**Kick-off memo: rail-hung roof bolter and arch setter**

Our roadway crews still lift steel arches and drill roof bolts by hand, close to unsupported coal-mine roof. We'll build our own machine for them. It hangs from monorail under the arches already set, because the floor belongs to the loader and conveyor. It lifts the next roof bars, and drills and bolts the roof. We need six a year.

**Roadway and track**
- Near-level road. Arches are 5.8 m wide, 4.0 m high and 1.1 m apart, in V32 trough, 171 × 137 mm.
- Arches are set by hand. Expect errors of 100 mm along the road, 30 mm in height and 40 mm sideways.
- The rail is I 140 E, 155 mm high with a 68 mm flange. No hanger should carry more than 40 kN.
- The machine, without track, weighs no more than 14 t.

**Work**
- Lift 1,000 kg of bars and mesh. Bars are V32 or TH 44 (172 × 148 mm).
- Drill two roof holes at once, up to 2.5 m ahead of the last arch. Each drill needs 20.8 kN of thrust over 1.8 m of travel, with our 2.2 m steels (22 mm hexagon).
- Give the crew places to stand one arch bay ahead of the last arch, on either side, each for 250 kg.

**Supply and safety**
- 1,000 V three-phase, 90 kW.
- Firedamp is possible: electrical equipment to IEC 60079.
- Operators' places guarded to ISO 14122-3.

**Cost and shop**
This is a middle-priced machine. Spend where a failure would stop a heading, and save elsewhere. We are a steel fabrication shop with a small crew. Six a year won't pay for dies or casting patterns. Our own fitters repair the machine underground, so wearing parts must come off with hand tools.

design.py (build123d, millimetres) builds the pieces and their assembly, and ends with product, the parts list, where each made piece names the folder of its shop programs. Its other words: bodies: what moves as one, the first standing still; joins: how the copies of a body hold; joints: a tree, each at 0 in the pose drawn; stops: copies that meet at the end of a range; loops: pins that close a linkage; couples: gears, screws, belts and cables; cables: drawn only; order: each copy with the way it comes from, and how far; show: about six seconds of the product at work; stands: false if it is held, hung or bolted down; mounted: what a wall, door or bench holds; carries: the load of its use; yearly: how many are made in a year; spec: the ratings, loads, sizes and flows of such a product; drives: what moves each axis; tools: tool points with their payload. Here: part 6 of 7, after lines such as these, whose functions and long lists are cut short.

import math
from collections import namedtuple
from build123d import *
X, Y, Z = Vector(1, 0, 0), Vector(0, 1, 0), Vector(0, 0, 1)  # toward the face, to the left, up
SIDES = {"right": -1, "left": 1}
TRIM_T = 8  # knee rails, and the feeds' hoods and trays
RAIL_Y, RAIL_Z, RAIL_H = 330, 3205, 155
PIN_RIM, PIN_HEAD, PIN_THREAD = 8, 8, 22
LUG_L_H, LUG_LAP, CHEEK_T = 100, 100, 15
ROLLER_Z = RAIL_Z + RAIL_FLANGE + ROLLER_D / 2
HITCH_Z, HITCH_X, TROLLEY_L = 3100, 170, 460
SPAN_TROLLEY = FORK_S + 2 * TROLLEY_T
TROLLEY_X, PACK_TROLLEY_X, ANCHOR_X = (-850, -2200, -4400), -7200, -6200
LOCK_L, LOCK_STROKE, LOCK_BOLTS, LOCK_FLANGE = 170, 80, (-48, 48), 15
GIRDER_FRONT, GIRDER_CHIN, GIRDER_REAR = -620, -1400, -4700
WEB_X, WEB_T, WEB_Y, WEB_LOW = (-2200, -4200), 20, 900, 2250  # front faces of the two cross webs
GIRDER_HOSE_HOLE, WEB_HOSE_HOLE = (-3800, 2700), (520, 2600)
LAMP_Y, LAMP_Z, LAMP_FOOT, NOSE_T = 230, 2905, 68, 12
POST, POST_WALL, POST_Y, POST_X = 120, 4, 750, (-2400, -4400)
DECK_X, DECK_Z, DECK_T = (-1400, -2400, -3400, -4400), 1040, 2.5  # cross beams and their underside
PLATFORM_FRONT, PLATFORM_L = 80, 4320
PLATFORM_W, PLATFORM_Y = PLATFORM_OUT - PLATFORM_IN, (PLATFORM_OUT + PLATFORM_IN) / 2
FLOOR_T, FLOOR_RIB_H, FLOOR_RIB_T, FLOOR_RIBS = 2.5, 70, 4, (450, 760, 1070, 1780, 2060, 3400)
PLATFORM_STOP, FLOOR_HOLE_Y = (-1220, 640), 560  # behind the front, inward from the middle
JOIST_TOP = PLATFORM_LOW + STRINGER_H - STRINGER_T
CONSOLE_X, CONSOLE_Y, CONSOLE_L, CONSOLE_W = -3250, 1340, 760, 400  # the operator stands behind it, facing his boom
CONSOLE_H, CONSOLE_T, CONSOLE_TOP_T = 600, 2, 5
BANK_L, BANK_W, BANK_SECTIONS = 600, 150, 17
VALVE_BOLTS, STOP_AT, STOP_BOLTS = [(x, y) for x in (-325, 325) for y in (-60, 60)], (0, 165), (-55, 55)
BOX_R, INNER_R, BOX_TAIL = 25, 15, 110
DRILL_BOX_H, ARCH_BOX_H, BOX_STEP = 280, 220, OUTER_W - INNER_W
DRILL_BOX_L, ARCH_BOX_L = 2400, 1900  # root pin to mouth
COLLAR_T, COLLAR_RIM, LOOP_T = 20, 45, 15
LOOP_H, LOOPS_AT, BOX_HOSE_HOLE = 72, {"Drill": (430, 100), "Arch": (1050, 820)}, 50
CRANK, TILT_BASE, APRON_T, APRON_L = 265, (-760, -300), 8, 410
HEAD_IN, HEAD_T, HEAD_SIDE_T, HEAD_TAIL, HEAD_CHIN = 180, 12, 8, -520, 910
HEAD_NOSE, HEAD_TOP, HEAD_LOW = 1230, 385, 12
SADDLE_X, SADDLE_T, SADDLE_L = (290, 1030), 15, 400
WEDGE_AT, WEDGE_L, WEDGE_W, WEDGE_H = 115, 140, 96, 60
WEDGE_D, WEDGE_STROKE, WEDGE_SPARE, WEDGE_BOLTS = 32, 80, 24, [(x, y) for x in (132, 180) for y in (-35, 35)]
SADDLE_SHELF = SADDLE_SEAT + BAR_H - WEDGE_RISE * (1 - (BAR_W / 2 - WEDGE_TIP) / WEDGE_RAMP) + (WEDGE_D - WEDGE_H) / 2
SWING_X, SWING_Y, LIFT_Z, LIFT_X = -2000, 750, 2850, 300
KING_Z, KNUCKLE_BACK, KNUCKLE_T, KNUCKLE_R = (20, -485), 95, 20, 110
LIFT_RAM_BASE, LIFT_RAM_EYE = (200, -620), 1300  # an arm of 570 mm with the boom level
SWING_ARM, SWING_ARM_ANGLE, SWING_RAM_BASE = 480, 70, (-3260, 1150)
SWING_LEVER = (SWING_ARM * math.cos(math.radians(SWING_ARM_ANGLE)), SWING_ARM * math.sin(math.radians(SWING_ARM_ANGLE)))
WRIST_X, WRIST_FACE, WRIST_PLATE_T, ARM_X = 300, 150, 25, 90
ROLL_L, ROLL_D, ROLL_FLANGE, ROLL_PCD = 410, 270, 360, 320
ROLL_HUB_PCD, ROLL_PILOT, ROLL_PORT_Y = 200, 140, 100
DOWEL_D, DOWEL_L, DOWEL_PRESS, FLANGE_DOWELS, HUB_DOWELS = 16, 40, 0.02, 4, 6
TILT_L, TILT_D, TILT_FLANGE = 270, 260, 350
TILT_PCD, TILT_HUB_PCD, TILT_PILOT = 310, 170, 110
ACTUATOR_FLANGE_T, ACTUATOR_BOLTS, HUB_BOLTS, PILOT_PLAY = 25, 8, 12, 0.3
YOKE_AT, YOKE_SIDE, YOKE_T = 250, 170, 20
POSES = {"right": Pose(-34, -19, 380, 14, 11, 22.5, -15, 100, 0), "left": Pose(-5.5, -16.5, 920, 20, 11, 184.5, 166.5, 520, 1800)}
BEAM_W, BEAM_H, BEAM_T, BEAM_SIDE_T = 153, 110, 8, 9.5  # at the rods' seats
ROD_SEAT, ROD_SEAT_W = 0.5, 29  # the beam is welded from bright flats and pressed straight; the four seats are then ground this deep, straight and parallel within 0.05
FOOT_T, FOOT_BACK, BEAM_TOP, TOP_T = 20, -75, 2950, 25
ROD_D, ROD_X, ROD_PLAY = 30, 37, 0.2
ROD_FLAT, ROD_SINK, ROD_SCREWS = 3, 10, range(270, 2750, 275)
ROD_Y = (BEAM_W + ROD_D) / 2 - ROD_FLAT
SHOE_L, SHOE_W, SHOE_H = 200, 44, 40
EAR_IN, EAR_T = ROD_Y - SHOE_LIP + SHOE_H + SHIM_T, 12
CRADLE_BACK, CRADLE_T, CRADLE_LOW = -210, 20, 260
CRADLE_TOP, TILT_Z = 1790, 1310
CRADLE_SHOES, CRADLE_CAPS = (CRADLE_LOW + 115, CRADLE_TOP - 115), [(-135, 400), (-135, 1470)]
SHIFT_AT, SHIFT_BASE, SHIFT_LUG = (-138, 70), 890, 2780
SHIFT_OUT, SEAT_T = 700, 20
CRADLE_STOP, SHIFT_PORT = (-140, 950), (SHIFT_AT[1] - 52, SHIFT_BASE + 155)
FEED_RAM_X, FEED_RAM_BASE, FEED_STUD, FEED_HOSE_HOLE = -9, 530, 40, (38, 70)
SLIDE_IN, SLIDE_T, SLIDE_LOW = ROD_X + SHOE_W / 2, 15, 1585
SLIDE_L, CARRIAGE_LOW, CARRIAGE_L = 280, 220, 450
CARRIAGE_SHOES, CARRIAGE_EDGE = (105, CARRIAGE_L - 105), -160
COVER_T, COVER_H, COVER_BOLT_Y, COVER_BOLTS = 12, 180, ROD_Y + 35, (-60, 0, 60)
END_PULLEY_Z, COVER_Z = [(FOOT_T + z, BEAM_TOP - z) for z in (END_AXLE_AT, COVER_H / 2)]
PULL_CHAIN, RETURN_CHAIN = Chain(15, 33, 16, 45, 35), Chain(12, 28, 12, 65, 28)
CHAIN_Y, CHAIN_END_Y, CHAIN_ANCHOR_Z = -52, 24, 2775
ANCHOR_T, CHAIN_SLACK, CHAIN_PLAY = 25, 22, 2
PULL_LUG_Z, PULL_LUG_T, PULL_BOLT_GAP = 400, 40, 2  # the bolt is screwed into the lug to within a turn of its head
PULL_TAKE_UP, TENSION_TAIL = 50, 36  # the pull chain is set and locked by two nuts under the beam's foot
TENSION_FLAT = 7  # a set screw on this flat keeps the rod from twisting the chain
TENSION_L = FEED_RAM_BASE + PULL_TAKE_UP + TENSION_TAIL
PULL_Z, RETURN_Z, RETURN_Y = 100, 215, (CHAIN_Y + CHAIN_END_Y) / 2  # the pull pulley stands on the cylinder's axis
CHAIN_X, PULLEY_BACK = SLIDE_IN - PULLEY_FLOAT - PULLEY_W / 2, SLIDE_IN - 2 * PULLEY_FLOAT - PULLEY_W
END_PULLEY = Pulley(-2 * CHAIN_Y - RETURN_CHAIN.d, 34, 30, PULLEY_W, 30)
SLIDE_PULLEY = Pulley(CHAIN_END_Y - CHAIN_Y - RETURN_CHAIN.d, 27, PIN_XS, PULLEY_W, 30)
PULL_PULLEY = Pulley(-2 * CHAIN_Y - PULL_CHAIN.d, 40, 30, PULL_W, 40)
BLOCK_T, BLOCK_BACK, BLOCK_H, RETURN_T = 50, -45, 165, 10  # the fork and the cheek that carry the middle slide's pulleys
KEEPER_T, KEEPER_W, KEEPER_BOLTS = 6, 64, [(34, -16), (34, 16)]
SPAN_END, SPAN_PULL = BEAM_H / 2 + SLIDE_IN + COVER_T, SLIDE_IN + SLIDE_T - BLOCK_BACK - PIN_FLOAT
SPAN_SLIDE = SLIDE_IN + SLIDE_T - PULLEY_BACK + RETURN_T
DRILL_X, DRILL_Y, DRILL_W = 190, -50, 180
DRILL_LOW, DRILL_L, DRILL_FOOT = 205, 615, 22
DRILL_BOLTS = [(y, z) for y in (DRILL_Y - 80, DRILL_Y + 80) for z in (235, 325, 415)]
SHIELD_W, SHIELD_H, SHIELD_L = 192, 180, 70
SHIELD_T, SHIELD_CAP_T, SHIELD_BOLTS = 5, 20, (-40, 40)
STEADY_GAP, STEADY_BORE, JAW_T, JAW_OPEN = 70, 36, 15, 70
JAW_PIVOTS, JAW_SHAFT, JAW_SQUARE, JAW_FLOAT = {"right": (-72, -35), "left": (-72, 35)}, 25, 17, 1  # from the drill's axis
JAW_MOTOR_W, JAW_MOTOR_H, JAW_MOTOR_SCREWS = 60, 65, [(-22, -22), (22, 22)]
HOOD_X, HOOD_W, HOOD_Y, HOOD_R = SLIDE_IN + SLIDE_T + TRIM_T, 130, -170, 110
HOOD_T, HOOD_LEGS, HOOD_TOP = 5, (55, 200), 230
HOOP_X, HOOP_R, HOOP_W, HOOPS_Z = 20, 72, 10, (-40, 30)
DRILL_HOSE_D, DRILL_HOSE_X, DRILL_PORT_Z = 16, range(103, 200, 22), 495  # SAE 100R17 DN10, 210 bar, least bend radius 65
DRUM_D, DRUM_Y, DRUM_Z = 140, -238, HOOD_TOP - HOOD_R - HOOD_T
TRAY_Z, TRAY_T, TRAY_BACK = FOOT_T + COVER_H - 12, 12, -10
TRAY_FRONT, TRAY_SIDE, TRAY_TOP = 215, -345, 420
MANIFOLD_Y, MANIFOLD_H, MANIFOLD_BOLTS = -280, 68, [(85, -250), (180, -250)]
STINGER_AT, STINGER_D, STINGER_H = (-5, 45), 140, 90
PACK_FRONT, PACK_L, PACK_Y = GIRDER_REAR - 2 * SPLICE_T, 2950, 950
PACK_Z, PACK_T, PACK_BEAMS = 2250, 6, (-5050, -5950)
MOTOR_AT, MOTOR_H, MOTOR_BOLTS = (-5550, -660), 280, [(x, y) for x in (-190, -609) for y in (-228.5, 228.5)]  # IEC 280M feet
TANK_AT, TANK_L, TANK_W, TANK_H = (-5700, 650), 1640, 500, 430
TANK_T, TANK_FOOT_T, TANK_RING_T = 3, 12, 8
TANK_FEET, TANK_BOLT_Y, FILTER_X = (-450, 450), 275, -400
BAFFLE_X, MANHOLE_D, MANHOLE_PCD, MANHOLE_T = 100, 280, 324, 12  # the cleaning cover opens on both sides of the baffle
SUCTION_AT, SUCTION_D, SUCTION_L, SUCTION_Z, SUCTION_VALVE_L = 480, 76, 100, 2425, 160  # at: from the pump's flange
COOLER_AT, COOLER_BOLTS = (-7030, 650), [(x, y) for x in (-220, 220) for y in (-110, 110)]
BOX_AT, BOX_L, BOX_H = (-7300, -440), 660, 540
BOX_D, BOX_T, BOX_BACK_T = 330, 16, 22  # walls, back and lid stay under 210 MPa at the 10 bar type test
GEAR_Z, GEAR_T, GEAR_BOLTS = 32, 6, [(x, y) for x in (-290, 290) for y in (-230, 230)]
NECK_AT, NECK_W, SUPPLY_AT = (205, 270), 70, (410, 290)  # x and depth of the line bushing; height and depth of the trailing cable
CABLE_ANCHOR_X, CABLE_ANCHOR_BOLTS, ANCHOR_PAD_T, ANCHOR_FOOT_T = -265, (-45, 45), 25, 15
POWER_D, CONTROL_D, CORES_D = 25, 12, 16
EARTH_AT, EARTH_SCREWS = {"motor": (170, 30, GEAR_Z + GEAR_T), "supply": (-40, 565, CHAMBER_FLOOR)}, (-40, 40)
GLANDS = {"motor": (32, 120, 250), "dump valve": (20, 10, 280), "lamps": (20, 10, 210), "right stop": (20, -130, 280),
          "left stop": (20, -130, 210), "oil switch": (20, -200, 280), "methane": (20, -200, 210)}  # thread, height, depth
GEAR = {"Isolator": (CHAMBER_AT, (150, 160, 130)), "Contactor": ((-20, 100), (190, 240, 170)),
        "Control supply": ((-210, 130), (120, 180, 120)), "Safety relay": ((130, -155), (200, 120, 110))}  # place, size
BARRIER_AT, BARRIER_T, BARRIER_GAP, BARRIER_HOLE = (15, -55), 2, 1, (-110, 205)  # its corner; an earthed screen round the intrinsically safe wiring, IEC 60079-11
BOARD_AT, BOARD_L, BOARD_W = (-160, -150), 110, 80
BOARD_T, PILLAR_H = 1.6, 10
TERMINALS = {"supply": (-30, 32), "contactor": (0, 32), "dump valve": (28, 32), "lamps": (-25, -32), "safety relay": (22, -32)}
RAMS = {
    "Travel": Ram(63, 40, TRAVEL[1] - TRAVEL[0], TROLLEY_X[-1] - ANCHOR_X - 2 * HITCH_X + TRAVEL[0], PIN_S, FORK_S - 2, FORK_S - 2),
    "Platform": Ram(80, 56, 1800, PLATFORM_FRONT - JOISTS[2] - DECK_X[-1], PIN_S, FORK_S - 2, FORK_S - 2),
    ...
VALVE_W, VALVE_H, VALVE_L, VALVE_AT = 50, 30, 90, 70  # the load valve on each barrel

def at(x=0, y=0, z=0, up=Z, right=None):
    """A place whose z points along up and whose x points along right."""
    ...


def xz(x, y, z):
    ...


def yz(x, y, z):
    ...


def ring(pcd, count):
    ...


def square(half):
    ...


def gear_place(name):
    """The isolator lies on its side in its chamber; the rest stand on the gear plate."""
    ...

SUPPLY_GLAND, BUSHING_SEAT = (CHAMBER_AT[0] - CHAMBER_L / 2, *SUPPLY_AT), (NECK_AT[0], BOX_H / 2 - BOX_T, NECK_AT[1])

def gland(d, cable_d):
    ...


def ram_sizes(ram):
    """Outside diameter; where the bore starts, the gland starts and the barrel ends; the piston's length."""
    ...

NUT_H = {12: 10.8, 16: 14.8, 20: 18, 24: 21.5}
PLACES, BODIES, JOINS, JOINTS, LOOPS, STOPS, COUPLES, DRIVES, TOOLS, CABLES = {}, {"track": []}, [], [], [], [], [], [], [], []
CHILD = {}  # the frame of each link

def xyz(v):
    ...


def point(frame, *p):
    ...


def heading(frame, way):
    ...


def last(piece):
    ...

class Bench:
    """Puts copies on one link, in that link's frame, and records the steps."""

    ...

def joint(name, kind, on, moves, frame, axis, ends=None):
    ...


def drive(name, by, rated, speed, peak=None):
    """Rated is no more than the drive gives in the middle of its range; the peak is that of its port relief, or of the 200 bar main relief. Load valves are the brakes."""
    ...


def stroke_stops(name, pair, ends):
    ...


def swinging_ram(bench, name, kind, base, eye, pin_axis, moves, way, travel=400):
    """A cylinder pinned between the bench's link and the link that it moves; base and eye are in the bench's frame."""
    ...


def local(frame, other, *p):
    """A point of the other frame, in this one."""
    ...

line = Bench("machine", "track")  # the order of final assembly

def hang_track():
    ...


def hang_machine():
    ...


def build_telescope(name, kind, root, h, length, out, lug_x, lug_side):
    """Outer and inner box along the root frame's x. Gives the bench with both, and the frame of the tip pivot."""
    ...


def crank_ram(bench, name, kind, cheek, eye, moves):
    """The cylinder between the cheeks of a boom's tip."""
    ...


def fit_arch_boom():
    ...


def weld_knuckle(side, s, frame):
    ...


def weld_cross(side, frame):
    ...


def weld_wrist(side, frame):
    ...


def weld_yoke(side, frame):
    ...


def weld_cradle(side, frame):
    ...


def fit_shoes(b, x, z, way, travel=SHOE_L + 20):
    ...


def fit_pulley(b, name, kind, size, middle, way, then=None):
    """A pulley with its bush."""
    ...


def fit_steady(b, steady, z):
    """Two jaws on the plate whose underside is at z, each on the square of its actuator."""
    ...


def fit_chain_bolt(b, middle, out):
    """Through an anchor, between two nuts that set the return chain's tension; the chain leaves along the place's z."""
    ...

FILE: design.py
def build_feed(side, frame):
    """Beam, middle slide, carriage and drill. The cylinder moves the slide; the chains move the carriage twice as far."""
    beam, stage, carriage, out = f"{side} beam", f"{side} stage", f"{side} carriage", POSES[side].feed
    b = Bench(f"{side} feed", beam, frame)
    back = b.put("Feed beam", yz((BEAM_T - BEAM_H) / 2, 0, 0))
    trough = [back, *(b.put("Beam side", at(0, dy * BEAM_W / 2, right=X * dy), Y * dy, weld=back) for dy in (-1, 1))]
    lower, upper = FEED_RAM_BASE - ANCHOR_T / 2, CHAIN_ANCHOR_Z + ANCHOR_T / 2
    for z in (lower, upper):
        b.put("Chain anchor", at(z=z), X, weld=trough)
    ends = [b.put("Beam foot", at(z=FOOT_T / 2), -Z, weld=trough), b.put("Beam top", at(z=BEAM_TOP + TOP_T / 2), weld=trough)]
    b.put("Stinger", at(*STINGER_AT, BEAM_TOP + TOP_T), weld=ends[1])
    lug = b.put("Shift lug", at(z=SHIFT_LUG + TOP_T / 2), -X, weld=trough)
    for y in (-45, 35):
        b.put("Shift rib", xz(0, y, 0), -X, weld=[back, lug])
    for z, end in zip(COVER_Z, ends):
        for dy in (-1, 1):
            b.put("Cover post", yz(SLIDE_IN - SEAT_T / 2, dy * COVER_BOLT_Y, z), weld=end)
    b.liner(trough[1], xz(0, -BEAM_W / 2 - ROD_SEAT, FEED_HOSE_HOLE[1]), "Hose grommet")
    for way in (-1, 1):
        for dy in (-1, 1):
            rail = at(way * ROD_X, dy * ROD_Y, right=X * dy)
            b.put("Guide rod", rail, X if way > 0 else Y * dy)
            b.many("Screw M8x25", [rail * at(0, ROD_D / 2 - ROD_SINK, z, Y) for z in ROD_SCREWS])
    b.put("Tension bolt", at(FEED_RAM_X, -CHAIN_Y, FEED_RAM_BASE + PULL_TAKE_UP), travel=TENSION_L, then=X * 200)
    for z in (0, -NUT_H[16]):
        b.many("Nut M16", [at(FEED_RAM_X, -CHAIN_Y, z, -Z)])
    b.many("Bolt M12x60", [at(FEED_RAM_X - TENSION_FLAT - 60, -CHAIN_Y, FOOT_T / 2, -X, Y)])
    fit_chain_bolt(b, at(CHAIN_X, CHAIN_END_Y, upper, -Z), X)
    for end, z, cover_z, way in zip(("lower", "upper"), END_PULLEY_Z, COVER_Z, (Y, -Y)):
        b.put("Axle spacer", yz((PULLEY_BACK + BEAM_T - BEAM_H / 2) / 2, 0, z))
        fit_pulley(b, f"{side} {end} pulley", "End", END_PULLEY, yz(CHAIN_X, 0, z), X)
        place = at(SLIDE_IN + COVER_T / 2, 0, cover_z, X, way)
        if end == "lower":
            cover = b.aside(f"{side} hose tray")
            tray = cover.put("Hose tray", at(z=TRAY_Z + TRAY_T / 2))
            cover.put("Pulley cover", place, -X, weld=tray)
            front = cover.put("Tray front", yz(TRAY_FRONT + TRIM_T / 2, 0, 0), weld=tray)
            cover.put("Tray side", xz((TRAY_FRONT + TRAY_BACK) / 2, TRAY_SIDE + TRIM_T / 2, TRAY_Z + TRAY_T + 45), -Y, weld=[tray, front])
            cover.put("Hose manifold", at(z=TRAY_Z + TRAY_T))
            cover.many("Bolt M12x80", [at(x, y, TRAY_Z + TRAY_T + MANIFOLD_H) for x, y in MANIFOLD_BOLTS], 200)
            b.fit(cover, X)
        else:
            b.put("Pulley cover", place)
        b.many("Bolt M12x30", [yz(SLIDE_IN + COVER_T, dy * COVER_BOLT_Y, cover_z + dz) for dy in (-1, 1) for dz in COVER_BOLTS])
        b.pin("End axle", at((SPAN_END - BEAM_H) / 2, 0, z, X, -Y), "Feed beam", "Red pin cap")
    fit_steady(b, f"{side} top steady", BEAM_TOP)
    slide_z, ram = SLIDE_LOW + out / 2, Pos(FEED_RAM_X, 0, 0)
    pair = b.unit("Feed barrel", ram * at(z=FEED_RAM_BASE), "Feed rod", ram * at(z=slide_z), stage, Z, 130, X * 400)
    b.many("Bolt M20x50", [ram * at(z=FEED_RAM_BASE - ANCHOR_T, up=-Z)], 80, X * 200)
    ends = (-out / 2, RAMS["Feed"].stroke - out / 2)
    joint(f"{side} feed", "slide", beam, stage, frame * Pos(ROD_X, 0, slide_z + SLIDE_L / 2), Z, ends)
    stroke_stops(f"{side} feed", pair, ends)
    drive(f"{side} feed", pair, 48000, 60, 50000)

    slide = Bench(f"{side} middle slide", stage, frame * Pos(0, 0, slide_z))
    plate = slide.put("Slide plate", yz(SLIDE_IN + SLIDE_T / 2, 0, 0))
    fork = slide.put("Pulley block", xz(0, 0, 0), -X, weld=plate)
    slide.put("Return cheek", yz(PULLEY_BACK - RETURN_T / 2, 0, 0), Z, weld=fork)
    for dy in (-1, 1):
        slide.put("Slide ear", xz(0, dy * (EAR_IN + EAR_T / 2), SLIDE_L / 2), -X, weld=plate)
    slide.put("Steady plate", at(z=SLIDE_L - TOP_T / 2), X, weld=plate)
    cheek = slide.put("Hood cheek", yz(HOOD_X - TRIM_T / 2, HOOD_Y, HOOD_TOP), weld=plate)
    hood = slide.put("Hose hood", yz(HOOD_X, HOOD_Y, HOOD_TOP), weld=cheek)
    slide.put("Hood cheek", yz(HOOD_X + HOOD_W + TRIM_T / 2, HOOD_Y, HOOD_TOP), weld=hood)
    for z in HOOPS_Z:
        slide.put("Hose hoop", at(HOOP_X, MANIFOLD_Y, z), -X, weld=cheek)
    drum = at(HOOD_X + HOOD_W / 2, DRUM_Y, DRUM_Z, -X)
    slide.on(f"{side} hose drum").put("Hose drum", yz(HOOD_X, DRUM_Y, DRUM_Z), -Z, travel=300)
    slide.pin("Drum axle", drum, "Hood cheek")
    joint(f"{side} hose drum", "hinge", stage, f"{side} hose drum", slide.frame * drum, Z)
    fit_pulley(slide, f"{side} pull pulley", "Pull", PULL_PULLEY, yz(FEED_RAM_X, 0, PULL_Z), Z, -X * 300)
    slide.put("Pull axle", at(SLIDE_IN + SLIDE_T, 0, PULL_Z, -X), X, travel=SPAN_PULL + 15)
    face = yz(SLIDE_IN + SLIDE_T + PIN_HEAD, 0, PULL_Z)
    slide.put("Axle stop", face * Pos(0, 0, -PIN_HEAD / 2), travel=50)
    slide.put("Axle keeper", face * Pos(0, 0, KEEPER_T / 2), travel=50)
    slide.many("Bolt M10x25", [face * Pos(y, z, KEEPER_T) for y, z in KEEPER_BOLTS])
    fit_pulley(slide, f"{side} return pulley", "Slide", SLIDE_PULLEY, yz(CHAIN_X, RETURN_Y, RETURN_Z), Z)
    slide.pin("Slide axle", at(SLIDE_IN + SLIDE_T - SPAN_SLIDE / 2, RETURN_Y, RETURN_Z, -X), "Slide plate")
    fit_steady(slide, f"{side} middle steady", SLIDE_L - TOP_T)
    b.fit(slide, Z, FEED_STUD + 5, X * 400)  # the rod is screwed into the block by turning it
    fit_shoes(b.on(stage), ROD_X, slide_z + SLIDE_L / 2, Z, SLIDE_L)

    low = CARRIAGE_LOW + out
    car = Bench(f"{side} drill carriage", carriage, frame * Pos(0, 0, low))
    plate = car.put("Carriage plate", yz(SLIDE_IN + SLIDE_T / 2, 0, 0))
    car.put("Chain lug", at(z=CARRIAGE_SHOES[0]), -X, weld=plate)
    car.put("Pull lug", at(0, CHAIN_Y, PULL_LUG_Z), -X, weld=plate)
    for z in CARRIAGE_SHOES:
        for dy in (-1, 1):
            car.put("Slide ear", xz(0, dy * (EAR_IN + EAR_T / 2), z), -X, weld=plate)
    fit_chain_bolt(car, at(CHAIN_X, CHAIN_Y, CARRIAGE_SHOES[0], -Z), -X)
    car.put("Pull bolt", at(FEED_RAM_X, CHAIN_Y, PULL_LUG_Z + PULL_LUG_T / 2 + PULL_BOLT_GAP), travel=80)
    axis = at(DRILL_X, DRILL_Y, 0)
    pair = car.unit("Drill body", axis, "Drill spindle", axis * Pos(0, 0, DRILL_L), f"{side} spindle", X)
    car.many("Bolt M12x35", [yz(SLIDE_IN + SLIDE_T + DRILL_FOOT, y, z) for y, z in DRILL_BOLTS])
    front = DRILL_X + DRILL_W / 2 + SHIELD_T
    car.put("Drill shield", at(front, DRILL_Y, DRILL_L - SHIELD_L, Z, Y), X)
    car.many("Bolt M10x20", [yz(front, DRILL_Y + y, DRILL_L - SHIELD_L / 2) for y in SHIELD_BOLTS])
    car.put("Drill top", axis * Pos(0, 0, DRILL_L + SHIELD_CAP_T / 2))
    car.many("Bolt M10x35", [axis * Pos(x, y, DRILL_L + SHIELD_CAP_T) for x, y in square(70)])
    b.fit(car, X + Z)
    for z in CARRIAGE_SHOES:
        fit_shoes(b.on(carriage), ROD_X, low + z, Z, CARRIAGE_L - z + SHOE_L)
    joint(f"{side} carriage", "slide", beam, carriage, car.frame * Pos(ROD_X, 0, CARRIAGE_L / 2), Z, (2 * ends[0], 2 * ends[1]))
    COUPLES.append({"follows": f"{side} carriage", "drive": f"{side} feed", "ratio": 2,
                    "cable": True})
    joint(f"{side} spindle", "hinge", carriage, f"{side} spindle", car.frame * axis * Pos(0, 0, DRILL_L), Z)
    DRIVES.append({"joint": f"{side} spindle", "by": pair, "rated": 350, "peak": 400, "speed": 3000})
    TOOLS.append({"on": pair[1], "at": xyz(point(car.frame * axis, 0, 0, DRILL_L + 70)), "payload_kg": 20})
    return b


def fit_actuator(b, name, kind, place, length, pcd, moves, ends, rated, speed):
    pair = b.unit(f"{kind} housing", place, f"{kind} shaft", place, moves, heading(place, Z))
    b.many("Bolt M16x45", [place * Pos(x, y, ACTUATOR_FLANGE_T) for x, y in ring(pcd, ACTUATOR_BOLTS)])
    joint(name, "hinge", b.body, moves, b.frame * place * Pos(0, 0, length / 2), Z, ends)
    drive(name, pair, rated, speed)


def fit_drill_boom(side, s):
    pose, frame = POSES[side], line.on("frame")
    knuckle = Pos(SWING_X, s * SWING_Y, LIFT_Z) * Rot(0, 0, pose.swing)
    joint(f"{side} swing", "hinge", "frame", f"{side} knuckle", knuckle, Z, sorted((-15 * s - pose.swing, 55 * s - pose.swing)))
    line.fit(weld_knuckle(side, s, knuckle), heading(knuckle, X))
    for z, way in zip(KING_Z, (-Z, Z)):
        frame.pin("Fork pin", at(SWING_X, s * SWING_Y, LIFT_Z + z, way, -X), "Swing ear", then=heading(knuckle, Y * s * 900))
    base, eye = Vector(SWING_RAM_BASE[0], s * SWING_RAM_BASE[1], LIFT_Z + KING_Z[0]), point(knuckle, SWING_LEVER[0], s * SWING_LEVER[1], KING_Z[0])
    drive(f"{side} swing", swinging_ram(frame, f"{side} swing", "Swing", base, eye, Z * s, f"{side} knuckle", Y * s), 135000, 6)
    frame.pin("Fork pin", at(*base, -Z), "Outrigger")
    line.on(f"{side} knuckle").pin("Lever pin", at(*eye, -Z), "Swing lever")

    root = knuckle * Pos(LIFT_X, 0, 0) * Rot(0, -pose.lift, 0)
    joint(f"{side} lift", "hinge", f"{side} knuckle", f"{side} boom", root, -Y, (-35 - pose.lift, 35 - pose.lift))
    boom, tip = build_telescope(side, "Drill", root, DRILL_BOX_H, DRILL_BOX_L, pose.out, LIFT_RAM_EYE, -1)
    cross = tip * Rot(0, -pose.pitch, 0)
    wrist = cross * Pos(WRIST_X, 0, 0) * Rot(0, 0, pose.wrist)
    joint(f"{side} wrist pitch", "hinge", f"{side} slide", f"{side} cross", cross, -Y, (-40 - pose.pitch, 40 - pose.pitch))
    joint(f"{side} wrist swing", "hinge", f"{side} cross", f"{side} wrist", wrist, Z, (-35 - pose.wrist, 35 - pose.wrist))
    slide, on_cross, on_wrist = boom.on(f"{side} slide", tip), boom.on(f"{side} cross", cross), boom.on(f"{side} wrist", wrist)
    eye = local(tip, cross, 0, 0, -CRANK)
    drive(f"{side} wrist pitch", crank_ram(slide, f"{side} wrist pitch", "Wrist", "Wrist cheek", eye, f"{side} cross"), 28000, 8)
    slide.fit(weld_cross(side, cross), X, 800)
    slide.pin("Tip pin", xz(0, 0, 0), "Wrist cheek")
    on_cross.pin("Eye pin", xz(0, 0, -CRANK), "Cross side")
    base, eye = Vector(WRIST_X + TILT_BASE[0], TILT_BASE[1], 0), local(cross, wrist, 0, -CRANK, 0)
    drive(f"{side} wrist swing", swinging_ram(on_cross, f"{side} wrist swing", "Wrist", base, eye, Z, f"{side} wrist", base - eye, 1000), 28000, 8)
    on_cross.pin("Cheek pin", at(*base, -Z), "Housing lid")
    on_wrist.fit(weld_wrist(side, wrist), X)
    on_wrist.pin("Tip pin", at(up=-Z), "Wrist fork")
    on_wrist.pin("Eye pin", at(0, -CRANK, 0, -Z), "Wrist lever")

    on_knuckle = line.on(f"{side} knuckle", knuckle)
    base, eye = Vector(LIFT_RAM_BASE[0], 0, LIFT_RAM_BASE[1]), local(knuckle, root, LIFT_RAM_EYE, 0, -DRILL_BOX_H / 2 - LUG_L_H)
    drive(f"{side} lift", swinging_ram(on_knuckle, f"{side} lift", "Lift", base, eye, Y, f"{side} boom", X), 205000, 5)
    on_knuckle.pin("Root pin", at(*base, -Y * s), "Knuckle side")
    line.fit(boom, heading(knuckle, X))
    on_knuckle.pin("Root pin", at(LIFT_X, 0, 0, -Y * s), "Knuckle side")
    line.on(f"{side} boom", knuckle).pin("Boom pin", at(*eye, -Y * s), "Large lug", then=-Z * 500)

    yoke = wrist * Pos(WRIST_FACE + YOKE_AT, 0, 0) * Rot(pose.roll, 0, 0)
    fit_actuator(line.on(f"{side} wrist", wrist), f"{side} roll", "Roll", at(WRIST_FACE, 0, 0, X, Z), ROLL_L, ROLL_PCD, f"{side} yoke",
                 (-180, 180), 12000, 15)
    line.on(f"{side} wrist", wrist).dowels(yz(WRIST_FACE, 0, 0), ring(ROLL_PCD, FLANGE_DOWELS), last("Wrist face"))
    on_yoke, hub = line.on(f"{side} yoke", yoke), ROLL_L - YOKE_AT + WRIST_PLATE_T
    on_yoke.fit(weld_yoke(side, yoke), X, 450)
    on_yoke.many("Bolt M16x45", [yz(hub, y, z) for y, z in ring(ROLL_HUB_PCD, HUB_BOLTS)])
    on_yoke.dowels(yz(ROLL_L - YOKE_AT, 0, 0), ring(ROLL_HUB_PCD, HUB_DOWELS), last("Yoke face"))
    upright = 180 * round(pose.tilt / 180)
    fit_actuator(on_yoke, f"{side} tilt", "Tilt", at(0, YOKE_SIDE + YOKE_T, 0, Y, -X), TILT_L, TILT_PCD, f"{side} cradle",
                 (upright - 90 - pose.tilt, upright + 90 - pose.tilt), 8000, 10)
    feed = CHILD[f"{side} feed"] = yoke * Pos(0, YOKE_SIDE + YOKE_T + TILT_L - CRADLE_BACK, 0) * Rot(0, 0, 90) * Rot(pose.tilt, 0, 0) * Pos(0,
            0, -TILT_Z)
    PLACES["Roll shaft"][-1], PLACES["Tilt shaft"][-1] = yoke * yz(-YOKE_AT, 0, 0), feed * yz(CRADLE_BACK - TILT_L, 0, TILT_Z)
    CHILD[f"{side} yoke"], cradle = yoke, line.on(f"{side} cradle", feed)
    cradle.fit(weld_cradle(side, feed), X)
    cradle.many("Bolt M16x40", [yz(CRADLE_BACK + CRADLE_T, y, TILT_Z + z) for y, z in ring(TILT_HUB_PCD, HUB_BOLTS)])
    pair = cradle.unit("Shift barrel", at(*SHIFT_AT, SHIFT_BASE, right=-Y), "Shift rod", at(*SHIFT_AT, SHIFT_LUG), f"{side} beam", Z, 1000)
    cradle.many("Bolt M20x45", [at(*SHIFT_AT, SHIFT_BASE - SEAT_T, -Z)])
    ends = (-SHIFT_OUT, RAMS["Shift"].stroke - SHIFT_OUT)
    joint(f"{side} shift", "slide", f"{side} cradle", f"{side} beam", feed * Pos(-ROD_X, 0, TILT_Z), Z, ends)
    stroke_stops(f"{side} shift", pair, ends)
    drive(f"{side} shift", pair, 28000, 100, 40000)
    cradle.fit(build_feed(side, feed), X)
    line.on(f"{side} beam", feed).many("Bolt M20x50", [at(*SHIFT_AT, SHIFT_LUG + TOP_T)])
    for z, way in zip(CRADLE_SHOES, (-Z, Z)):
        fit_shoes(cradle, -ROD_X, z, way)


ARCHES = hang_track()
hang_machine()
fit_arch_boom()
for side, s in SIDES.items():
    fit_drill_boom(side, s)


# ================================================================ Hoses, chains and cables
# Supply: 1000 V three-phase, 65 A, by the trailing cable through its strain clamp to the isolator in the upper chamber;
# from there through the line bushing to the contactor and the control supply.
# 24 V, 5 A: from the control supply to the stop board, where the lamps (1.7 A) and the stop circuit have a fuse each.
# Motor, 90 kW: the contactor, by the motor cable. Contactor coil (0.5 A) and dump valve (0.8 A): one output of the safety relay each,
# through the stop board. The relay reads back the contactor's mirror contact, and starts only when a start push is let go.
# 12 V, intrinsically safe, from the safety relay; each input has two channels, watched for cross faults, and its own cable:
# right and left stop loop (buttons on console, platform and feed), oil level and temperature switch, methane monitor (0.2 A).
# A stop drops the motor and the pressure; the load valves hold, and the rail locks stay set by their springs.
# Earth: the trailing cable's earth core and the motor's each end on an earth bar in the steel switch box, which is bolted to the pack.
# Oil, 180 bar, 250 l/min: pump, right and left valve bank, cooler, filter, tank. A signal line brings the banks' load pressure to the pump,
# and a drain line its leakage to the tank. Each axis has a lever section, a twin hose and a load valve as its brake; two jaws or clamps share one.
# Travel and locks are worked from the right bank. Oil reaches one pair of locks only through the end-position valves of the other,
# which open when those bolts are home in the rail: one pair always holds.
# Water: from the roadway's main through the cooler to a cock on each bank, and in the bundles to the flushing heads.
def on(body, *points, frame=Location(), s=1):
    """Stations (x, y, z) or (x, y, z, direction) on a link; s = -1 mirrors them in y."""
    mirrored = lambda v: Vector(v.X, s * v.Y, v.Z)
    return [(body, point(frame, p[0], s * p[1], p[2]), heading(frame, mirrored(p[3])) if p[3:] else None) for p in points]


def cable(d, *runs, finish="black rubber"):
    stations = [station for run in runs for station in run]
    chords = [(b[1] - a[1]).normalized() for a, b in zip(stations, stations[1:])]
    ways = [station[2] or before + after for station, before, after in zip(stations, chords[:1] + chords, chords + chords[-1:])]
    CABLES.append({"d": d, "finish": finish, "through": [[body, xyz(p), xyz(way.normalized())] for (body, p, _), way in zip(stations, ways)]})


def valve_of(kind, k, body):
    """Into the back of the load valve on the k-th cylinder of its kind."""
    d, start, *_ = ram_sizes(RAMS[kind])
    return on(body, (d / 2 + 19, 0, start - 30, Z), (d / 2 + 19, 0, start + VALVE_AT, Z), frame=PLACES[f"{kind} barrel"][k])


def half_turn(start, up):
    """(y, z, direction) round a pulley, from y = start over its top, or under it if up is -1."""
    angles = [math.radians(a) for a in range(0, 181, 45)]
    return [(start * math.cos(a), up * abs(start) * math.sin(a), Vector(0, -start * math.sin(a), up * abs(start) * math.cos(a))) for a in angles]


PORT_Z, PORT_PITCH, BUNDLE_D, HOSE_D = DECK_Z + POST + DECK_T + CONSOLE_H + 100, 50, 70, 18
WRAP_D, MAIN_D, WATER_D = 36, 48, 28
BANK_FRONT, BANK_IN, BUNDLE_Y = CONSOLE_X + BANK_W / 2, CONSOLE_Y - BANK_L / 2, CONSOLE_Y + 220
DROOP = {"right": [(-800, 250, -20), (-640, 290, -330)], "left": [(-1420, 290, -130), (-900, 120, -480)]}  # of the bundle, from the boom's tip
SAG = {  # and its free loops on to the feed, from the feed's foot
    "right": [(-990, 1030, 1280), (-940, 700, 1050), (-800, 350, 940), (-630, 20, 960), (-570, -210, 1120), (-510, -290, 1340), (-470, -340, 1600),
              (-235, -330, 1790)],
    "left": [(-900, -1100, 690), (-780, -570, 540), (-660, -50, 530), (-560, 260, 680), (-470, 270, 960), (-400, 240, 1170), (-400, 270, 1400),
             (-430, 330, 1680), (-400, 190, 1940), (-220, -120, 2000)],
}


def from_bank(k, s):
    """Out of the k-th port along the valve bank's front, and upward."""
    y = BANK_IN + 35 + k * PORT_PITCH
    return on("frame", (BANK_FRONT, y, PORT_Z, X), (BANK_FRONT + 90, y, PORT_Z + 90, Z), (BANK_FRONT + 80, y, PORT_Z + 300), s=s)


def lay_frame_hoses(k, side, s):
    frame = lambda *points: on("frame", *points, s=s)
    cable(HOSE_D, frame((CONSOLE_X - 50, BANK_IN, PORT_Z - 50, -Y), (-3400, 680, 1550), (-3900, 560, 1200), (-4440, 590, 1200), (-4560, 620, 1080),
                        (-4490, 720, 860), (-4430, 920, 790)), valve_of("Platform", k, "frame"))
    cable(HOSE_D, from_bank(3, s)[:2], frame((-3130, 1000, 2150), (-3180, 480, 2120), (-3270, 300, 2200)), valve_of("Bracer", k, "frame"))
    cable(HOSE_D, from_bank(6, s), frame((-3270, 1340, 2650), (-3280, 1290, 2820)), valve_of("Swing", k, f"{side} swing barrel"))


def lay_travel_hoses():
    """From the right bank to the right cylinder and locks, and from there across the girder to the left ones."""
    (y, z), port = WEB_HOSE_HOLE, (TROLLEY_X[-1] - HITCH_X - 160, RAIL_Y + VALVE_W / 2, HITCH_Z - 55)
    right = lambda *points: on("frame", *points, s=-1)
    lock = lambda body, x, s: on(body, (x, 670, 3170, Z), (x, RAIL_Y + SPAN_TROLLEY / 2 + LOCK_L, ROLLER_Z, -Y), s=s)
    cable(HOSE_D, from_bank(0, -1), right((-3450, 800, 2440), (-3950, y + 70, z - 30), (WEB_X[1], y + 40, z - 10, -X), (-4560, y + 40, 2780),
                                          (port[0], y + 10, 2980), (port[0], 440, port[2], -Y), (*port, -Y)))
    cable(HOSE_D, *[on("frame", (port[0], RAIL_Y - VALVE_W / 2, port[2]), s=s) for s in SIDES.values()])
    cable(12, from_bank(1, -1), right((-3450, 840, 2460), (-3950, y + 80, z), (WEB_X[1], y + 42, z + 20, -X), (-4400, 670, 2850)),
          lock("frame", TROLLEY_X[-1], -1))
    cable(12, from_bank(2, -1), right((-3450, 850, 2490), (-3950, y + 60, z + 25), (WEB_X[1], y + 22, z + 42, -X), (-4800, 560, 2940),
                                      (-5600, 500, 3000), (-5900, 1080, 2950)), lock("track", ANCHOR_X, -1))
    for body, x in (("frame", TROLLEY_X[-1]), ("track", ANCHOR_X)):
        over = x - 200 * (body == "frame")
        cable(12, on(body, (x, -670, 3170, -Z), (over, -500, 3008, Y), (over, 500, 3008, Y)), lock(body, x, 1))


def lay_boom_hoses(k, side, s):
    link = lambda name, *points, frame=None: on(f"{side} {name}", *points, frame=CHILD[f"{side} {frame or name}"], s=s)
    feed = lambda name, *points: on(f"{side} {name}", *points, frame=CHILD[f"{side} feed"])
    cable(HOSE_D, from_bank(4, s)[:2], on("frame", (-2600, 1250, 2150), s=s), link("knuckle", (0, 300, -810), (130, 40, -800)),
          valve_of("Lift", k, f"{side} lift barrel"))
    cable(HOSE_D, from_bank(5, s), on("frame", (-2500, 1300, 2500), (-2140, 980, 2600), s=s),
          link("knuckle", (0, 20, -245), (KNUCKLE_BACK + 20, 0, -245, X)),
          link("boom", (-20, 0, -215), (BOX_HOSE_HOLE, 0, -135), (125, 0, -85)), valve_of("Drill telescope", k, f"{side} boom"))
    top, tray = DRILL_BOX_H / 2 + LOOP_H, TRAY_Z + TRAY_T + MANIFOLD_H
    droop, sag = link("slide", *DROOP[side], frame="tip"), SAG[side]
    cable(BUNDLE_D, on("frame", (BANK_FRONT, BUNDLE_Y, PORT_Z, X), (BANK_FRONT + 250, BUNDLE_Y, PORT_Z, X), (-2330, 1520, 2150),
                       (-2050, 1480, 2750), s=s),
          link("boom", (650, 330, 260), (1400, 30, top + 20), *[(DRILL_BOX_L - x, 0, top, X) for x in LOOPS_AT["Drill"]],
               (DRILL_BOX_L - COLLAR_T, 8, top + 14), (DRILL_BOX_L + 160, 90, top - 5)),
          droop, feed("cross", *sag[:2]), feed("wrist", *sag[2:4]), feed("cradle", *sag[4:]),
          feed("beam", (5, MANIFOLD_Y - 10, 1590), (30, MANIFOLD_Y, 1300, -Z), (30, MANIFOLD_Y, tray, -Z)))
    # Branches out of the bundle
    cable(HOSE_D, droop[:1], link("slide", (-1020, 170, -260), (-920, 10, -290), frame="tip"),
          valve_of("Wrist", 2 * k, f"{side} wrist pitch barrel"))
    cable(HOSE_D, droop[1:], on(f"{side} cross", (-690, 70 * s - 420, -270), (-810, -400, -80), (-680, -250, -10), frame=CHILD[f"{side} cross"]),
          valve_of("Wrist", 2 * k + 1, f"{side} wrist swing barrel"))
    cable(HOSE_D, feed("wrist", sag[2]), on(f"{side} wrist", (20, 170 * s + 30, -330), (-20, 240, -170), (10, 190, -10),
            (WRIST_FACE - WRIST_PLATE_T, ROLL_PORT_Y, 0, X), (WRIST_FACE, ROLL_PORT_Y, 0, X), frame=CHILD[f"{side} wrist"]))
    cable(WRAP_D, droop[1:], feed("cross", *[(x - 50, y, z + 60) for x, y, z in sag[:2]]),
          on(f"{side} yoke", (-400, 280, 240 * s), (-TILT_D / 2 - 16, YOKE_SIDE + YOKE_T + 115, 0, X), frame=CHILD[f"{side} yoke"]))
    cable(MAIN_D, feed("wrist", sag[3]), feed("cradle", *[(x - 55, y + 45 * s, z) for x, y, z in sag[4:-1]], sag[-1]))
    cable(HOSE_D, feed("cradle", sag[5], (-450, 210 * s, 1020), (-360, SHIFT_PORT[0] + 30 * s, 1020), (CRADLE_BACK - 20, *SHIFT_PORT, X),
                       (SHIFT_AT[0] - VALVE_W / 2, *SHIFT_PORT, X)))
    cable(8, feed("cradle", sag[4], (-380, 130, 930), (CRADLE_STOP[0] - 30, EAR_IN + EAR_T + 25, CRADLE_STOP[1], X)))
    # From the manifold to the feed cylinder, and between the guide rods to the top steady
    valve, slot, jaws = FEED_RAM_X + 55, -BEAM_W / 2 - 8, (DRILL_X + JAW_PIVOTS["right"][0], DRILL_Y + JAW_PIVOTS["right"][1] - JAW_MOTOR_W / 2)
    cable(12, feed("beam", (0, MANIFOLD_Y + 50, tray - 35, Y), (0, -160, 185, -Z), (0, -160, 110, -Z), (0, -115, 58, Y),
                   (0, -BEAM_W / 2 + 4, FEED_HOSE_HOLE[1], 2 * Y + Z), (0, -38, 140, Z), (20, -15, 280), (valve, -10, 440, Z),
                   (valve, -10, FEED_RAM_BASE + 110, Z)))
    cable(10, feed("beam", (0, MANIFOLD_Y + 50, tray - 12, Y), (0, slot - 60, tray - 12, Y), (0, slot, tray + 50, Z), (0, slot, 2760, Z),
                   (0, -150, 2840), (70, -185, 2895), (*jaws, BEAM_TOP - 30, Y)))
    slide, low, r = SLIDE_LOW + POSES[side].feed / 2, CARRIAGE_LOW + POSES[side].feed, (DRUM_D + DRILL_HOSE_D) / 2
    cable(10, feed("beam", (5, MANIFOLD_Y - 10, 1590), (-40, -215, 1450, -Z), (-5, -190, 1330, X)),
          feed("stage", (35, -180, slide, Z), (40, -175, slide + 240), (90, -165, slide + 300), (jaws[0], -150, slide + 255, -Z),
               (*jaws, slide + 220, Y)))
    # Up from the manifold, over the drum on the middle slide and down to the drill, so that their length stays the same
    for x in DRILL_HOSE_X:
        cable(DRILL_HOSE_D, feed("beam", (x, DRUM_Y - r, tray, Z)),
              feed("stage", *[(x, DRUM_Y + y, slide + DRUM_Z + z, way) for y, z, way in half_turn(-r, 1)]),
              feed("carriage", (x, DRUM_Y + r, low + DRILL_PORT_Z, -Z)))

    def wrap(name, x, y0, y1, z, up):
        return feed(name, *[(x, (y0 + y1) / 2 + dy, z + dz, way) for dy, dz, way in half_turn((y0 - y1) / 2, up)])

    x, head = FEED_RAM_X, PULL_CHAIN.clevis
    cable(PULL_CHAIN.d, feed("beam", (x, -CHAIN_Y, FEED_RAM_BASE + PULL_TAKE_UP + head, Z)), wrap("stage", x, -CHAIN_Y, CHAIN_Y, slide + PULL_Z, 1),
          feed("carriage", (x, CHAIN_Y, low + PULL_LUG_Z + PULL_LUG_T / 2 + PULL_BOLT_GAP + head, -Z)), finish="blackened steel")
    x, head = CHAIN_X, CHAIN_SLACK + RETURN_CHAIN.clevis
    cable(RETURN_CHAIN.d, feed("beam", (x, CHAIN_END_Y, CHAIN_ANCHOR_Z - head, -Z)),
          wrap("stage", x, CHAIN_END_Y, CHAIN_Y, slide + RETURN_Z, -1), wrap("beam", x, CHAIN_Y, -CHAIN_Y, END_PULLEY_Z[1], 1),
          wrap("beam", x, -CHAIN_Y, CHAIN_Y, END_PULLEY_Z[0], -1),
          feed("carriage", (x, CHAIN_Y, low + CARRIAGE_SHOES[0] - ANCHOR_T / 2 - head, Z)), finish="blackened steel")


def lay_arch_hoses():
    boom, top = lambda *points: on("arch boom", *points, frame=CHILD["arch boom"]), ARCH_BOX_H / 2 + LOOP_H
    tip, head = lambda *points: on("arch slide", *points, frame=CHILD["arch tip"]), lambda *points: on("head", *points, frame=CHILD["head"])
    port = lambda k, s: on("frame", (BANK_FRONT, BANK_IN + 35 + k * PORT_PITCH, PORT_Z - 45, X), (-2450, 1000 + 30 * k, 1700),
                           (-2180 + 30 * k, 680, 1480), s=s)
    cable(HOSE_D, port(0, 1), on("frame", (-2080, 200, 1520), (-1850, 30, 1600), (-1570, 0, 1740)), valve_of("Arch lift", 0, "arch lift barrel"))
    cable(HOSE_D, port(1, 1), on("frame", (-2050, 200, 1380), (-1700, -50, 1280), (-1450, -78, 1215)),
          boom((-BOX_TAIL, -78, 80, X), (30, -78, 80, X), (170, -78, 52), (274, -78, 10, X)))
    cable(HOSE_D, port(2, 1), on("frame", (-1950, 100, 1430), (-1800, -230, 1410), (-1600, -300, 1400)))
    cable(WRAP_D, port(0, -1), on("frame", (-1600, -300, 1400)),
          boom((350, -230, 120), (620, -90, 175), *[(ARCH_BOX_L - x, 0, top, X) for x in LOOPS_AT["Arch"]], (1300, -170, 165), (1550, -205, 125),
               (1850, -215, 120), (2000, -210, -40), (2010, -210, -300)),
          tip((-1190, -190, -600), (-1020, -130, -600), (-960, -30, -390), (-800, 0, -225)), valve_of("Crank", 0, "head tilt barrel")[1:])
    rear, front = [x + WEDGE_AT + WEDGE_L - 25 for x in SADDLE_X]
    high = HEAD_TOP + HEAD_T + SADDLE_T + SADDLE_SHELF + WEDGE_H / 2
    cable(12, tip((-960, -30, -390), (-930, 110, -300), (-780, 175, -190), (-450, 175, -130, X), (-180, 240, -120)),
          head((170, 240, 30), (380, 150, 130), (rear - 15, 130, 300, Z), (rear - 15, 120, high - 60, Z), (rear - 15, WEDGE_W / 2, high, -Y)))
    cable(12, head((rear + 10, WEDGE_W / 2, high, Y), (rear + 130, 125, HEAD_TOP + 40, X), (front - 130, 125, HEAD_TOP + 40, X),
                   (front - 10, 120, high - 60), (front, WEDGE_W / 2, high, -Y)))

def lay_oil_lines():
    frame, (y, z) = lambda *points: on("frame", *points), WEB_HOSE_HOLE
    pump, axis, lid = MOTOR_AT[0] + SUCTION_AT, PACK_Z + MOTOR_H, PACK_Z + TANK_FOOT_T + TANK_H + TANK_RING_T
    cable(SUCTION_D, frame((pump, TANK_AT[1] - (TANK_W + SUCTION_L) / 2 - SUCTION_VALVE_L, SUCTION_Z, -Y), (pump, MOTOR_AT[1] + 170, axis, -Y)))
    cable(MAIN_D, frame((pump + 60, MOTOR_AT[1], axis, X), (WEB_X[1], 20 - y, z - 15, X), (-3750, -520, 2350), (-3390, -700, 1970),
                        (CONSOLE_X - 45, -BANK_IN, PORT_Z + 25, -Y)))
    # Load signal and case drain
    cable(12, frame((pump - 20, MOTOR_AT[1], axis + 155, X), (WEB_X[1], 20 - y, z + 40, X), (-3750, -500, 2410), (-3330, -690, 1880),
                    (CONSOLE_X, -BANK_IN, PORT_Z - 55, -Y)))
    cable(WATER_D, frame((pump - 170, MOTOR_AT[1] + 115, axis, Y), (pump - 170, -RAIL_Y, axis + 60), (pump - 170, RAIL_Y, lid + 60, Y),
                         (-5450, TANK_AT[1] - 60, lid + 150), (TANK_AT[0] + BAFFLE_X - 60, TANK_AT[1], lid + 28, -Z)))
    cable(BUNDLE_D, frame((CONSOLE_X + 35, -BANK_IN, PORT_Z + 15, Y), (-3100, -720, 2000), (-3030, -430, 2400), (-3030, 430, 2400),
                          (-3100, 720, 2000), (CONSOLE_X + 35, BANK_IN, PORT_Z + 15, Y)))
    cable(MAIN_D, frame((CONSOLE_X - 45, BANK_IN, PORT_Z + 25, -Y), (-3390, 700, 1970), (-3750, 520, 2380), (WEB_X[1], y - 20, z + 15, -X),
                        (-4850, 980, 2620), (-6000, 990, 2620), (-6550, 990, 2690, -X), (COOLER_AT[0] + 310, 820, 2690, -Y),
                        (COOLER_AT[0] + 310, COOLER_AT[1], PACK_Z + 270, -Z)))
    cable(MAIN_D, frame((COOLER_AT[0] - 310, COOLER_AT[1], PACK_Z + 270, Z), (-7000, TANK_AT[1] - 60, lid + 90, X),
                        (TANK_AT[0] + FILTER_X - 100, TANK_AT[1], lid + 60, X)))
    water = PACK_Z + 140
    cable(WATER_D, frame((PACK_FRONT - PACK_L - 300, COOLER_AT[1], water), (COOLER_AT[0] - 430, COOLER_AT[1], water)))
    cable(WATER_D, frame((COOLER_AT[0] + 405, COOLER_AT[1] + 100, water, Y), (-6500, 940, water - 20, X), (-4900, 940, water, X),
                         (WEB_X[1], y + 25, z - 25, X), (-3780, 570, 2310), (-3370, 730, 1880), (CONSOLE_X, BANK_IN, PORT_Z - 52, Y)))


def lay_wiring():
    frame, box = lambda *points: on("frame", *points), lambda *points: on("frame", *points, frame=CHILD["switch box"])
    floor = GEAR_Z + GEAR_T

    def clamp(name, dx, end, way):
        _, h, deep = GEAR[name][1]
        return box((*point(gear_place(name), dx, end * (h / 2 - 15), deep - 40), Z * way))

    def terminal(name, way=1):
        x, y = TERMINALS[name]
        return box(*[(BOARD_AT[0] + x, BOARD_AT[1] + y, floor + PILLAR_H + BOARD_T + dz, Z * way) for dz in (0, 20)[::way]])

    def gland(name, way=1):
        return box(*[(BOX_L / 2 + dx, *GLANDS[name][1:], X * way) for dx in (-BOX_T - 5, 50)[::way]])

    inlet, (neck_x, neck_z) = box((SUPPLY_GLAND[0] + BOX_T + 5, *SUPPLY_AT, X)), NECK_AT
    cable(POWER_D, box(*[(x, *SUPPLY_AT, X) for x in (-900, CABLE_ANCHOR_X)]), inlet, box((-20, 470, 315)), clamp("Isolator", 35, 1, -1))
    cable(CORES_D, clamp("Isolator", 20, -1, 1), box((175, 470, 315), (neck_x, 385, neck_z, -Y), (neck_x, BUSHING_SEAT[1] - 50, neck_z, -Y),
                                                     (130, 140, 275), (40, 185, 270)), clamp("Contactor", 10, 1, -1))
    cable(POWER_D, clamp("Contactor", 50, -1, 1), box((90, 5, 270), (190, 80, 280)), gland("motor"),
          frame((-6620, -690, 2800), (-6300, -660, 2840), (MOTOR_AT[0] - 440, MOTOR_AT[1], 2840, X)))
    for name, start, by in (("supply", inlet, (-55, 500, 270)), ("motor", gland("motor", -1)[1:], (215, 70, 200))):
        x, y, z = EARTH_AT[name]
        cable(8, start, box(by, (x, y, z + 22, -Z)), finish="#a8c020 plastic")
    cable(6, clamp("Contactor", -50, 1, 1), box((-140, 205, 250)), clamp("Control supply", 0, 1, -1))
    cable(6, clamp("Control supply", 0, -1, 1), box((-200, -30, 180)), terminal("supply", -1))
    cable(6, terminal("contactor"), box((-140, -90, 200), (-105, -35, 240)), clamp("Contactor", -65, -1, -1))
    through = lambda dz, way: (BARRIER_AT[0], BARRIER_HOLE[0], BARRIER_HOLE[1] + dz, X * way)
    cable(6, clamp("Safety relay", -30, 1, 1), box(through(6, -1), (-28, -50, 240)), clamp("Contactor", -10, -1, -1))
    cable(8, terminal("safety relay"), box((-100, -160, 165), through(-5, 1)), clamp("Safety relay", -65, 1, -1))
    y, (hole_x, hole_z), inputs = -150, GIRDER_HOSE_HOLE, {"right stop": -45, "left stop": -5, "oil switch": 35, "methane": 75}

    def run(name, lane):
        """From its terminal through a gland and a window, into the pack's girder."""
        start, (_, high, deep) = clamp("Safety relay", inputs[name], -1, 1) if name in inputs else terminal(name), GLANDS[name]
        first = point(CHILD["switch box"].inverse(), start[0][1])
        by = [(first.X + 40, (high + 3 * first.Y) / 4, deep - 10)] + [(-10, BARRIER_AT[1] + 20, deep, X)] * (name not in inputs)
        return [*start, *box(*by), *gland(name),
                *frame((-6680 + lane, -500, 2600 + high), (-6550, y + lane - 60, 2650), (-6200, y + lane, 2720, X))]

    button = lambda s, dy, dx=0: on("frame", (CONSOLE_X - STOP_AT[1] + dx, CONSOLE_Y + 42 * dy, PORT_Z - 50, Y), s=s)
    for (side, s), lane in zip(SIDES.items(), (-45, -30)):
        cable(CONTROL_D, run(f"{side} stop", lane), frame((-4300, y + lane, 2720, X)),
              on("frame", (hole_x, RAIL_Y, hole_z, Y), (-3700, 680, 2500), (-3500, 920, 1920), (-3420, 1150, 1815), s=s), button(s, -1))
        # The loop goes on in the boom's bundle to the feed, and by a hanging bight to the platform
        cable(8, button(s, 1), on("frame", (-3400, 1640, 1800), (CONSOLE_X, 1715, 1790, X), (BANK_FRONT + 250, BUNDLE_Y, PORT_Z), s=s))
        stop_x, inner, deck = PLATFORM_STOP[0], 110 - PLATFORM_W / 2, JOIST_TOP + FLOOR_T
        bight = (PLATFORM_FRONT + POSES[side].platform - PLATFORM_L + DECK_X[2]) / 2
        cable(8, on(f"{side} platform", (stop_x, 30 - PLATFORM_STOP[1], deck + 40, Y), (stop_x, -FLOOR_HOLE_Y, deck, -Z),
                    (stop_x - 150, inner, 900, -X), (250 - PLATFORM_L, inner, 900, -X), (150 - PLATFORM_L, inner, 780, -Z),
                    frame=Pos(PLATFORM_FRONT + POSES[side].platform, s * PLATFORM_Y, 0), s=s),
              on("frame", (bight, 200, 600), (DECK_X[2], 80, 850, Z), (DECK_X[2] - 150, 80, 1020, -X), (DECK_X[3] - 50, 80, 1020, -X),
                 (DECK_X[3] - 130, 250, 1110), (DECK_X[3] - 40, 500, 1185), (-3900, 600, 1200), (-3480, 780, 1650), (-3440, 960, 1810), s=s),
              button(s, -1, -25))
    cable(CONTROL_D, run("oil switch", 20), frame((-5900, 200, 2740), (-5860, 400, 2770), (-5950, 560, 2890),
            (TANK_AT[0] + FILTER_X, TANK_AT[1], PACK_Z + TANK_FOOT_T + TANK_H + TANK_RING_T + 115, -Z)))
    cable(CONTROL_D, run("dump valve", -60), frame((-5400, y - 60, 2740), (-5190, -400, 2780), (-5190, -600, 2800),
            (-5190, MOTOR_AT[1], PACK_Z + MOTOR_H + 180, -Z)))
    back = GIRDER_FRONT + NOSE_T
    for name, lane, end in (("methane", 5, 0), ("lamps", -15, -LAMP_Y)):
        cable(CONTROL_D, run(name, lane), frame((-4300, y + lane, 2720, X), (-1700, y + lane, 2720, X), (-1000, end, LAMP_Z - 20),
                                                (back, end, LAMP_Z - 5, X)))
    cable(6, frame((back, -LAMP_Y, LAMP_Z + 6, -X), (back - 150, 0, LAMP_Z + 20, Y), (back, LAMP_Y, LAMP_Z, X)))


for k, (side, s) in enumerate(SIDES.items()):
    lay_frame_hoses(k, side, s)
    lay_boom_hoses(k, side, s)
lay_travel_hoses()
lay_arch_hoses()
lay_oil_lines()
lay_wiring()

held = {row["name"].removesuffix(" barrel"): 0 for row in JOINTS if row["name"].endswith(" barrel")}
for row in JOINTS:
    if row["name"] in held:
        row["after"] = {name: 0 for name in held if name != row["name"]}
JOINTS[0]["after"] = {**held, "right swing": 10, "left swing": 10, "arch lift": -10}  # the booms come inside the arches before the machine backs
next(row for row in JOINTS if row["name"] == "left lift")["after"]["left platform"] = -POSES["left"].platform

JAWS, CLAMPS = [[row["name"] for row in JOINTS if row["name"].endswith(kind)] for kind in (" jaw", " clamp")]
SHOW = []
for seconds, move in [
    # The head comes down for a roof bar and the clamps open; the booms spread, and the feeds draw back and open their steadies for the steels
    (1.3, {"arch lift": -22, "head tilt": 22, "arch telescope": -450, "right swing": 6, "left swing": 26, "right lift": 3, "left lift": 4,
           "right telescope": 400, "left telescope": -300, "right shift": -300, "left shift": -300, "left feed": -200,
           **dict.fromkeys(JAWS, JAW_OPEN), **dict.fromkeys(CLAMPS, WEDGE_STROKE - WEDGE_SPARE)}),
    (0.4, dict.fromkeys(JAWS + CLAMPS, 0)),
    # It lifts the bar to the crown; the feeds are aimed and set on the rock
    (1.4, {"arch lift": 0, "head tilt": -3, "arch telescope": 50, "right swing": 14, "right lift": 7, "left lift": 6, "right wrist pitch": -3,
           "left wrist pitch": -10, "right wrist swing": 9, "left wrist swing": -30, "right roll": -5, "left roll": -22, "right tilt": 15,
           "left tilt": 13, "right shift": 80, "left shift": 80, "right platform": 1000, "left platform": -800}),
    # Both drill
    (1.4, {"right feed": 840, "left feed": 630, "right spindle": 1440, "left spindle": 1440}),
    # Drills, head and bracers come back, and the machine steps along its rails
    (1, {"right feed": 0, "left feed": -200, "right shift": -400, "left shift": -400, "arch telescope": -300, "right bracer": -300,
         "left bracer": -300, **dict.fromkeys(CLAMPS, WEDGE_STROKE - WEDGE_SPARE)}),
    (0.8, {"travel": 400}),
]:
    held.update(move)
    SHOW.append({"move": dict(held), "seconds": seconds})
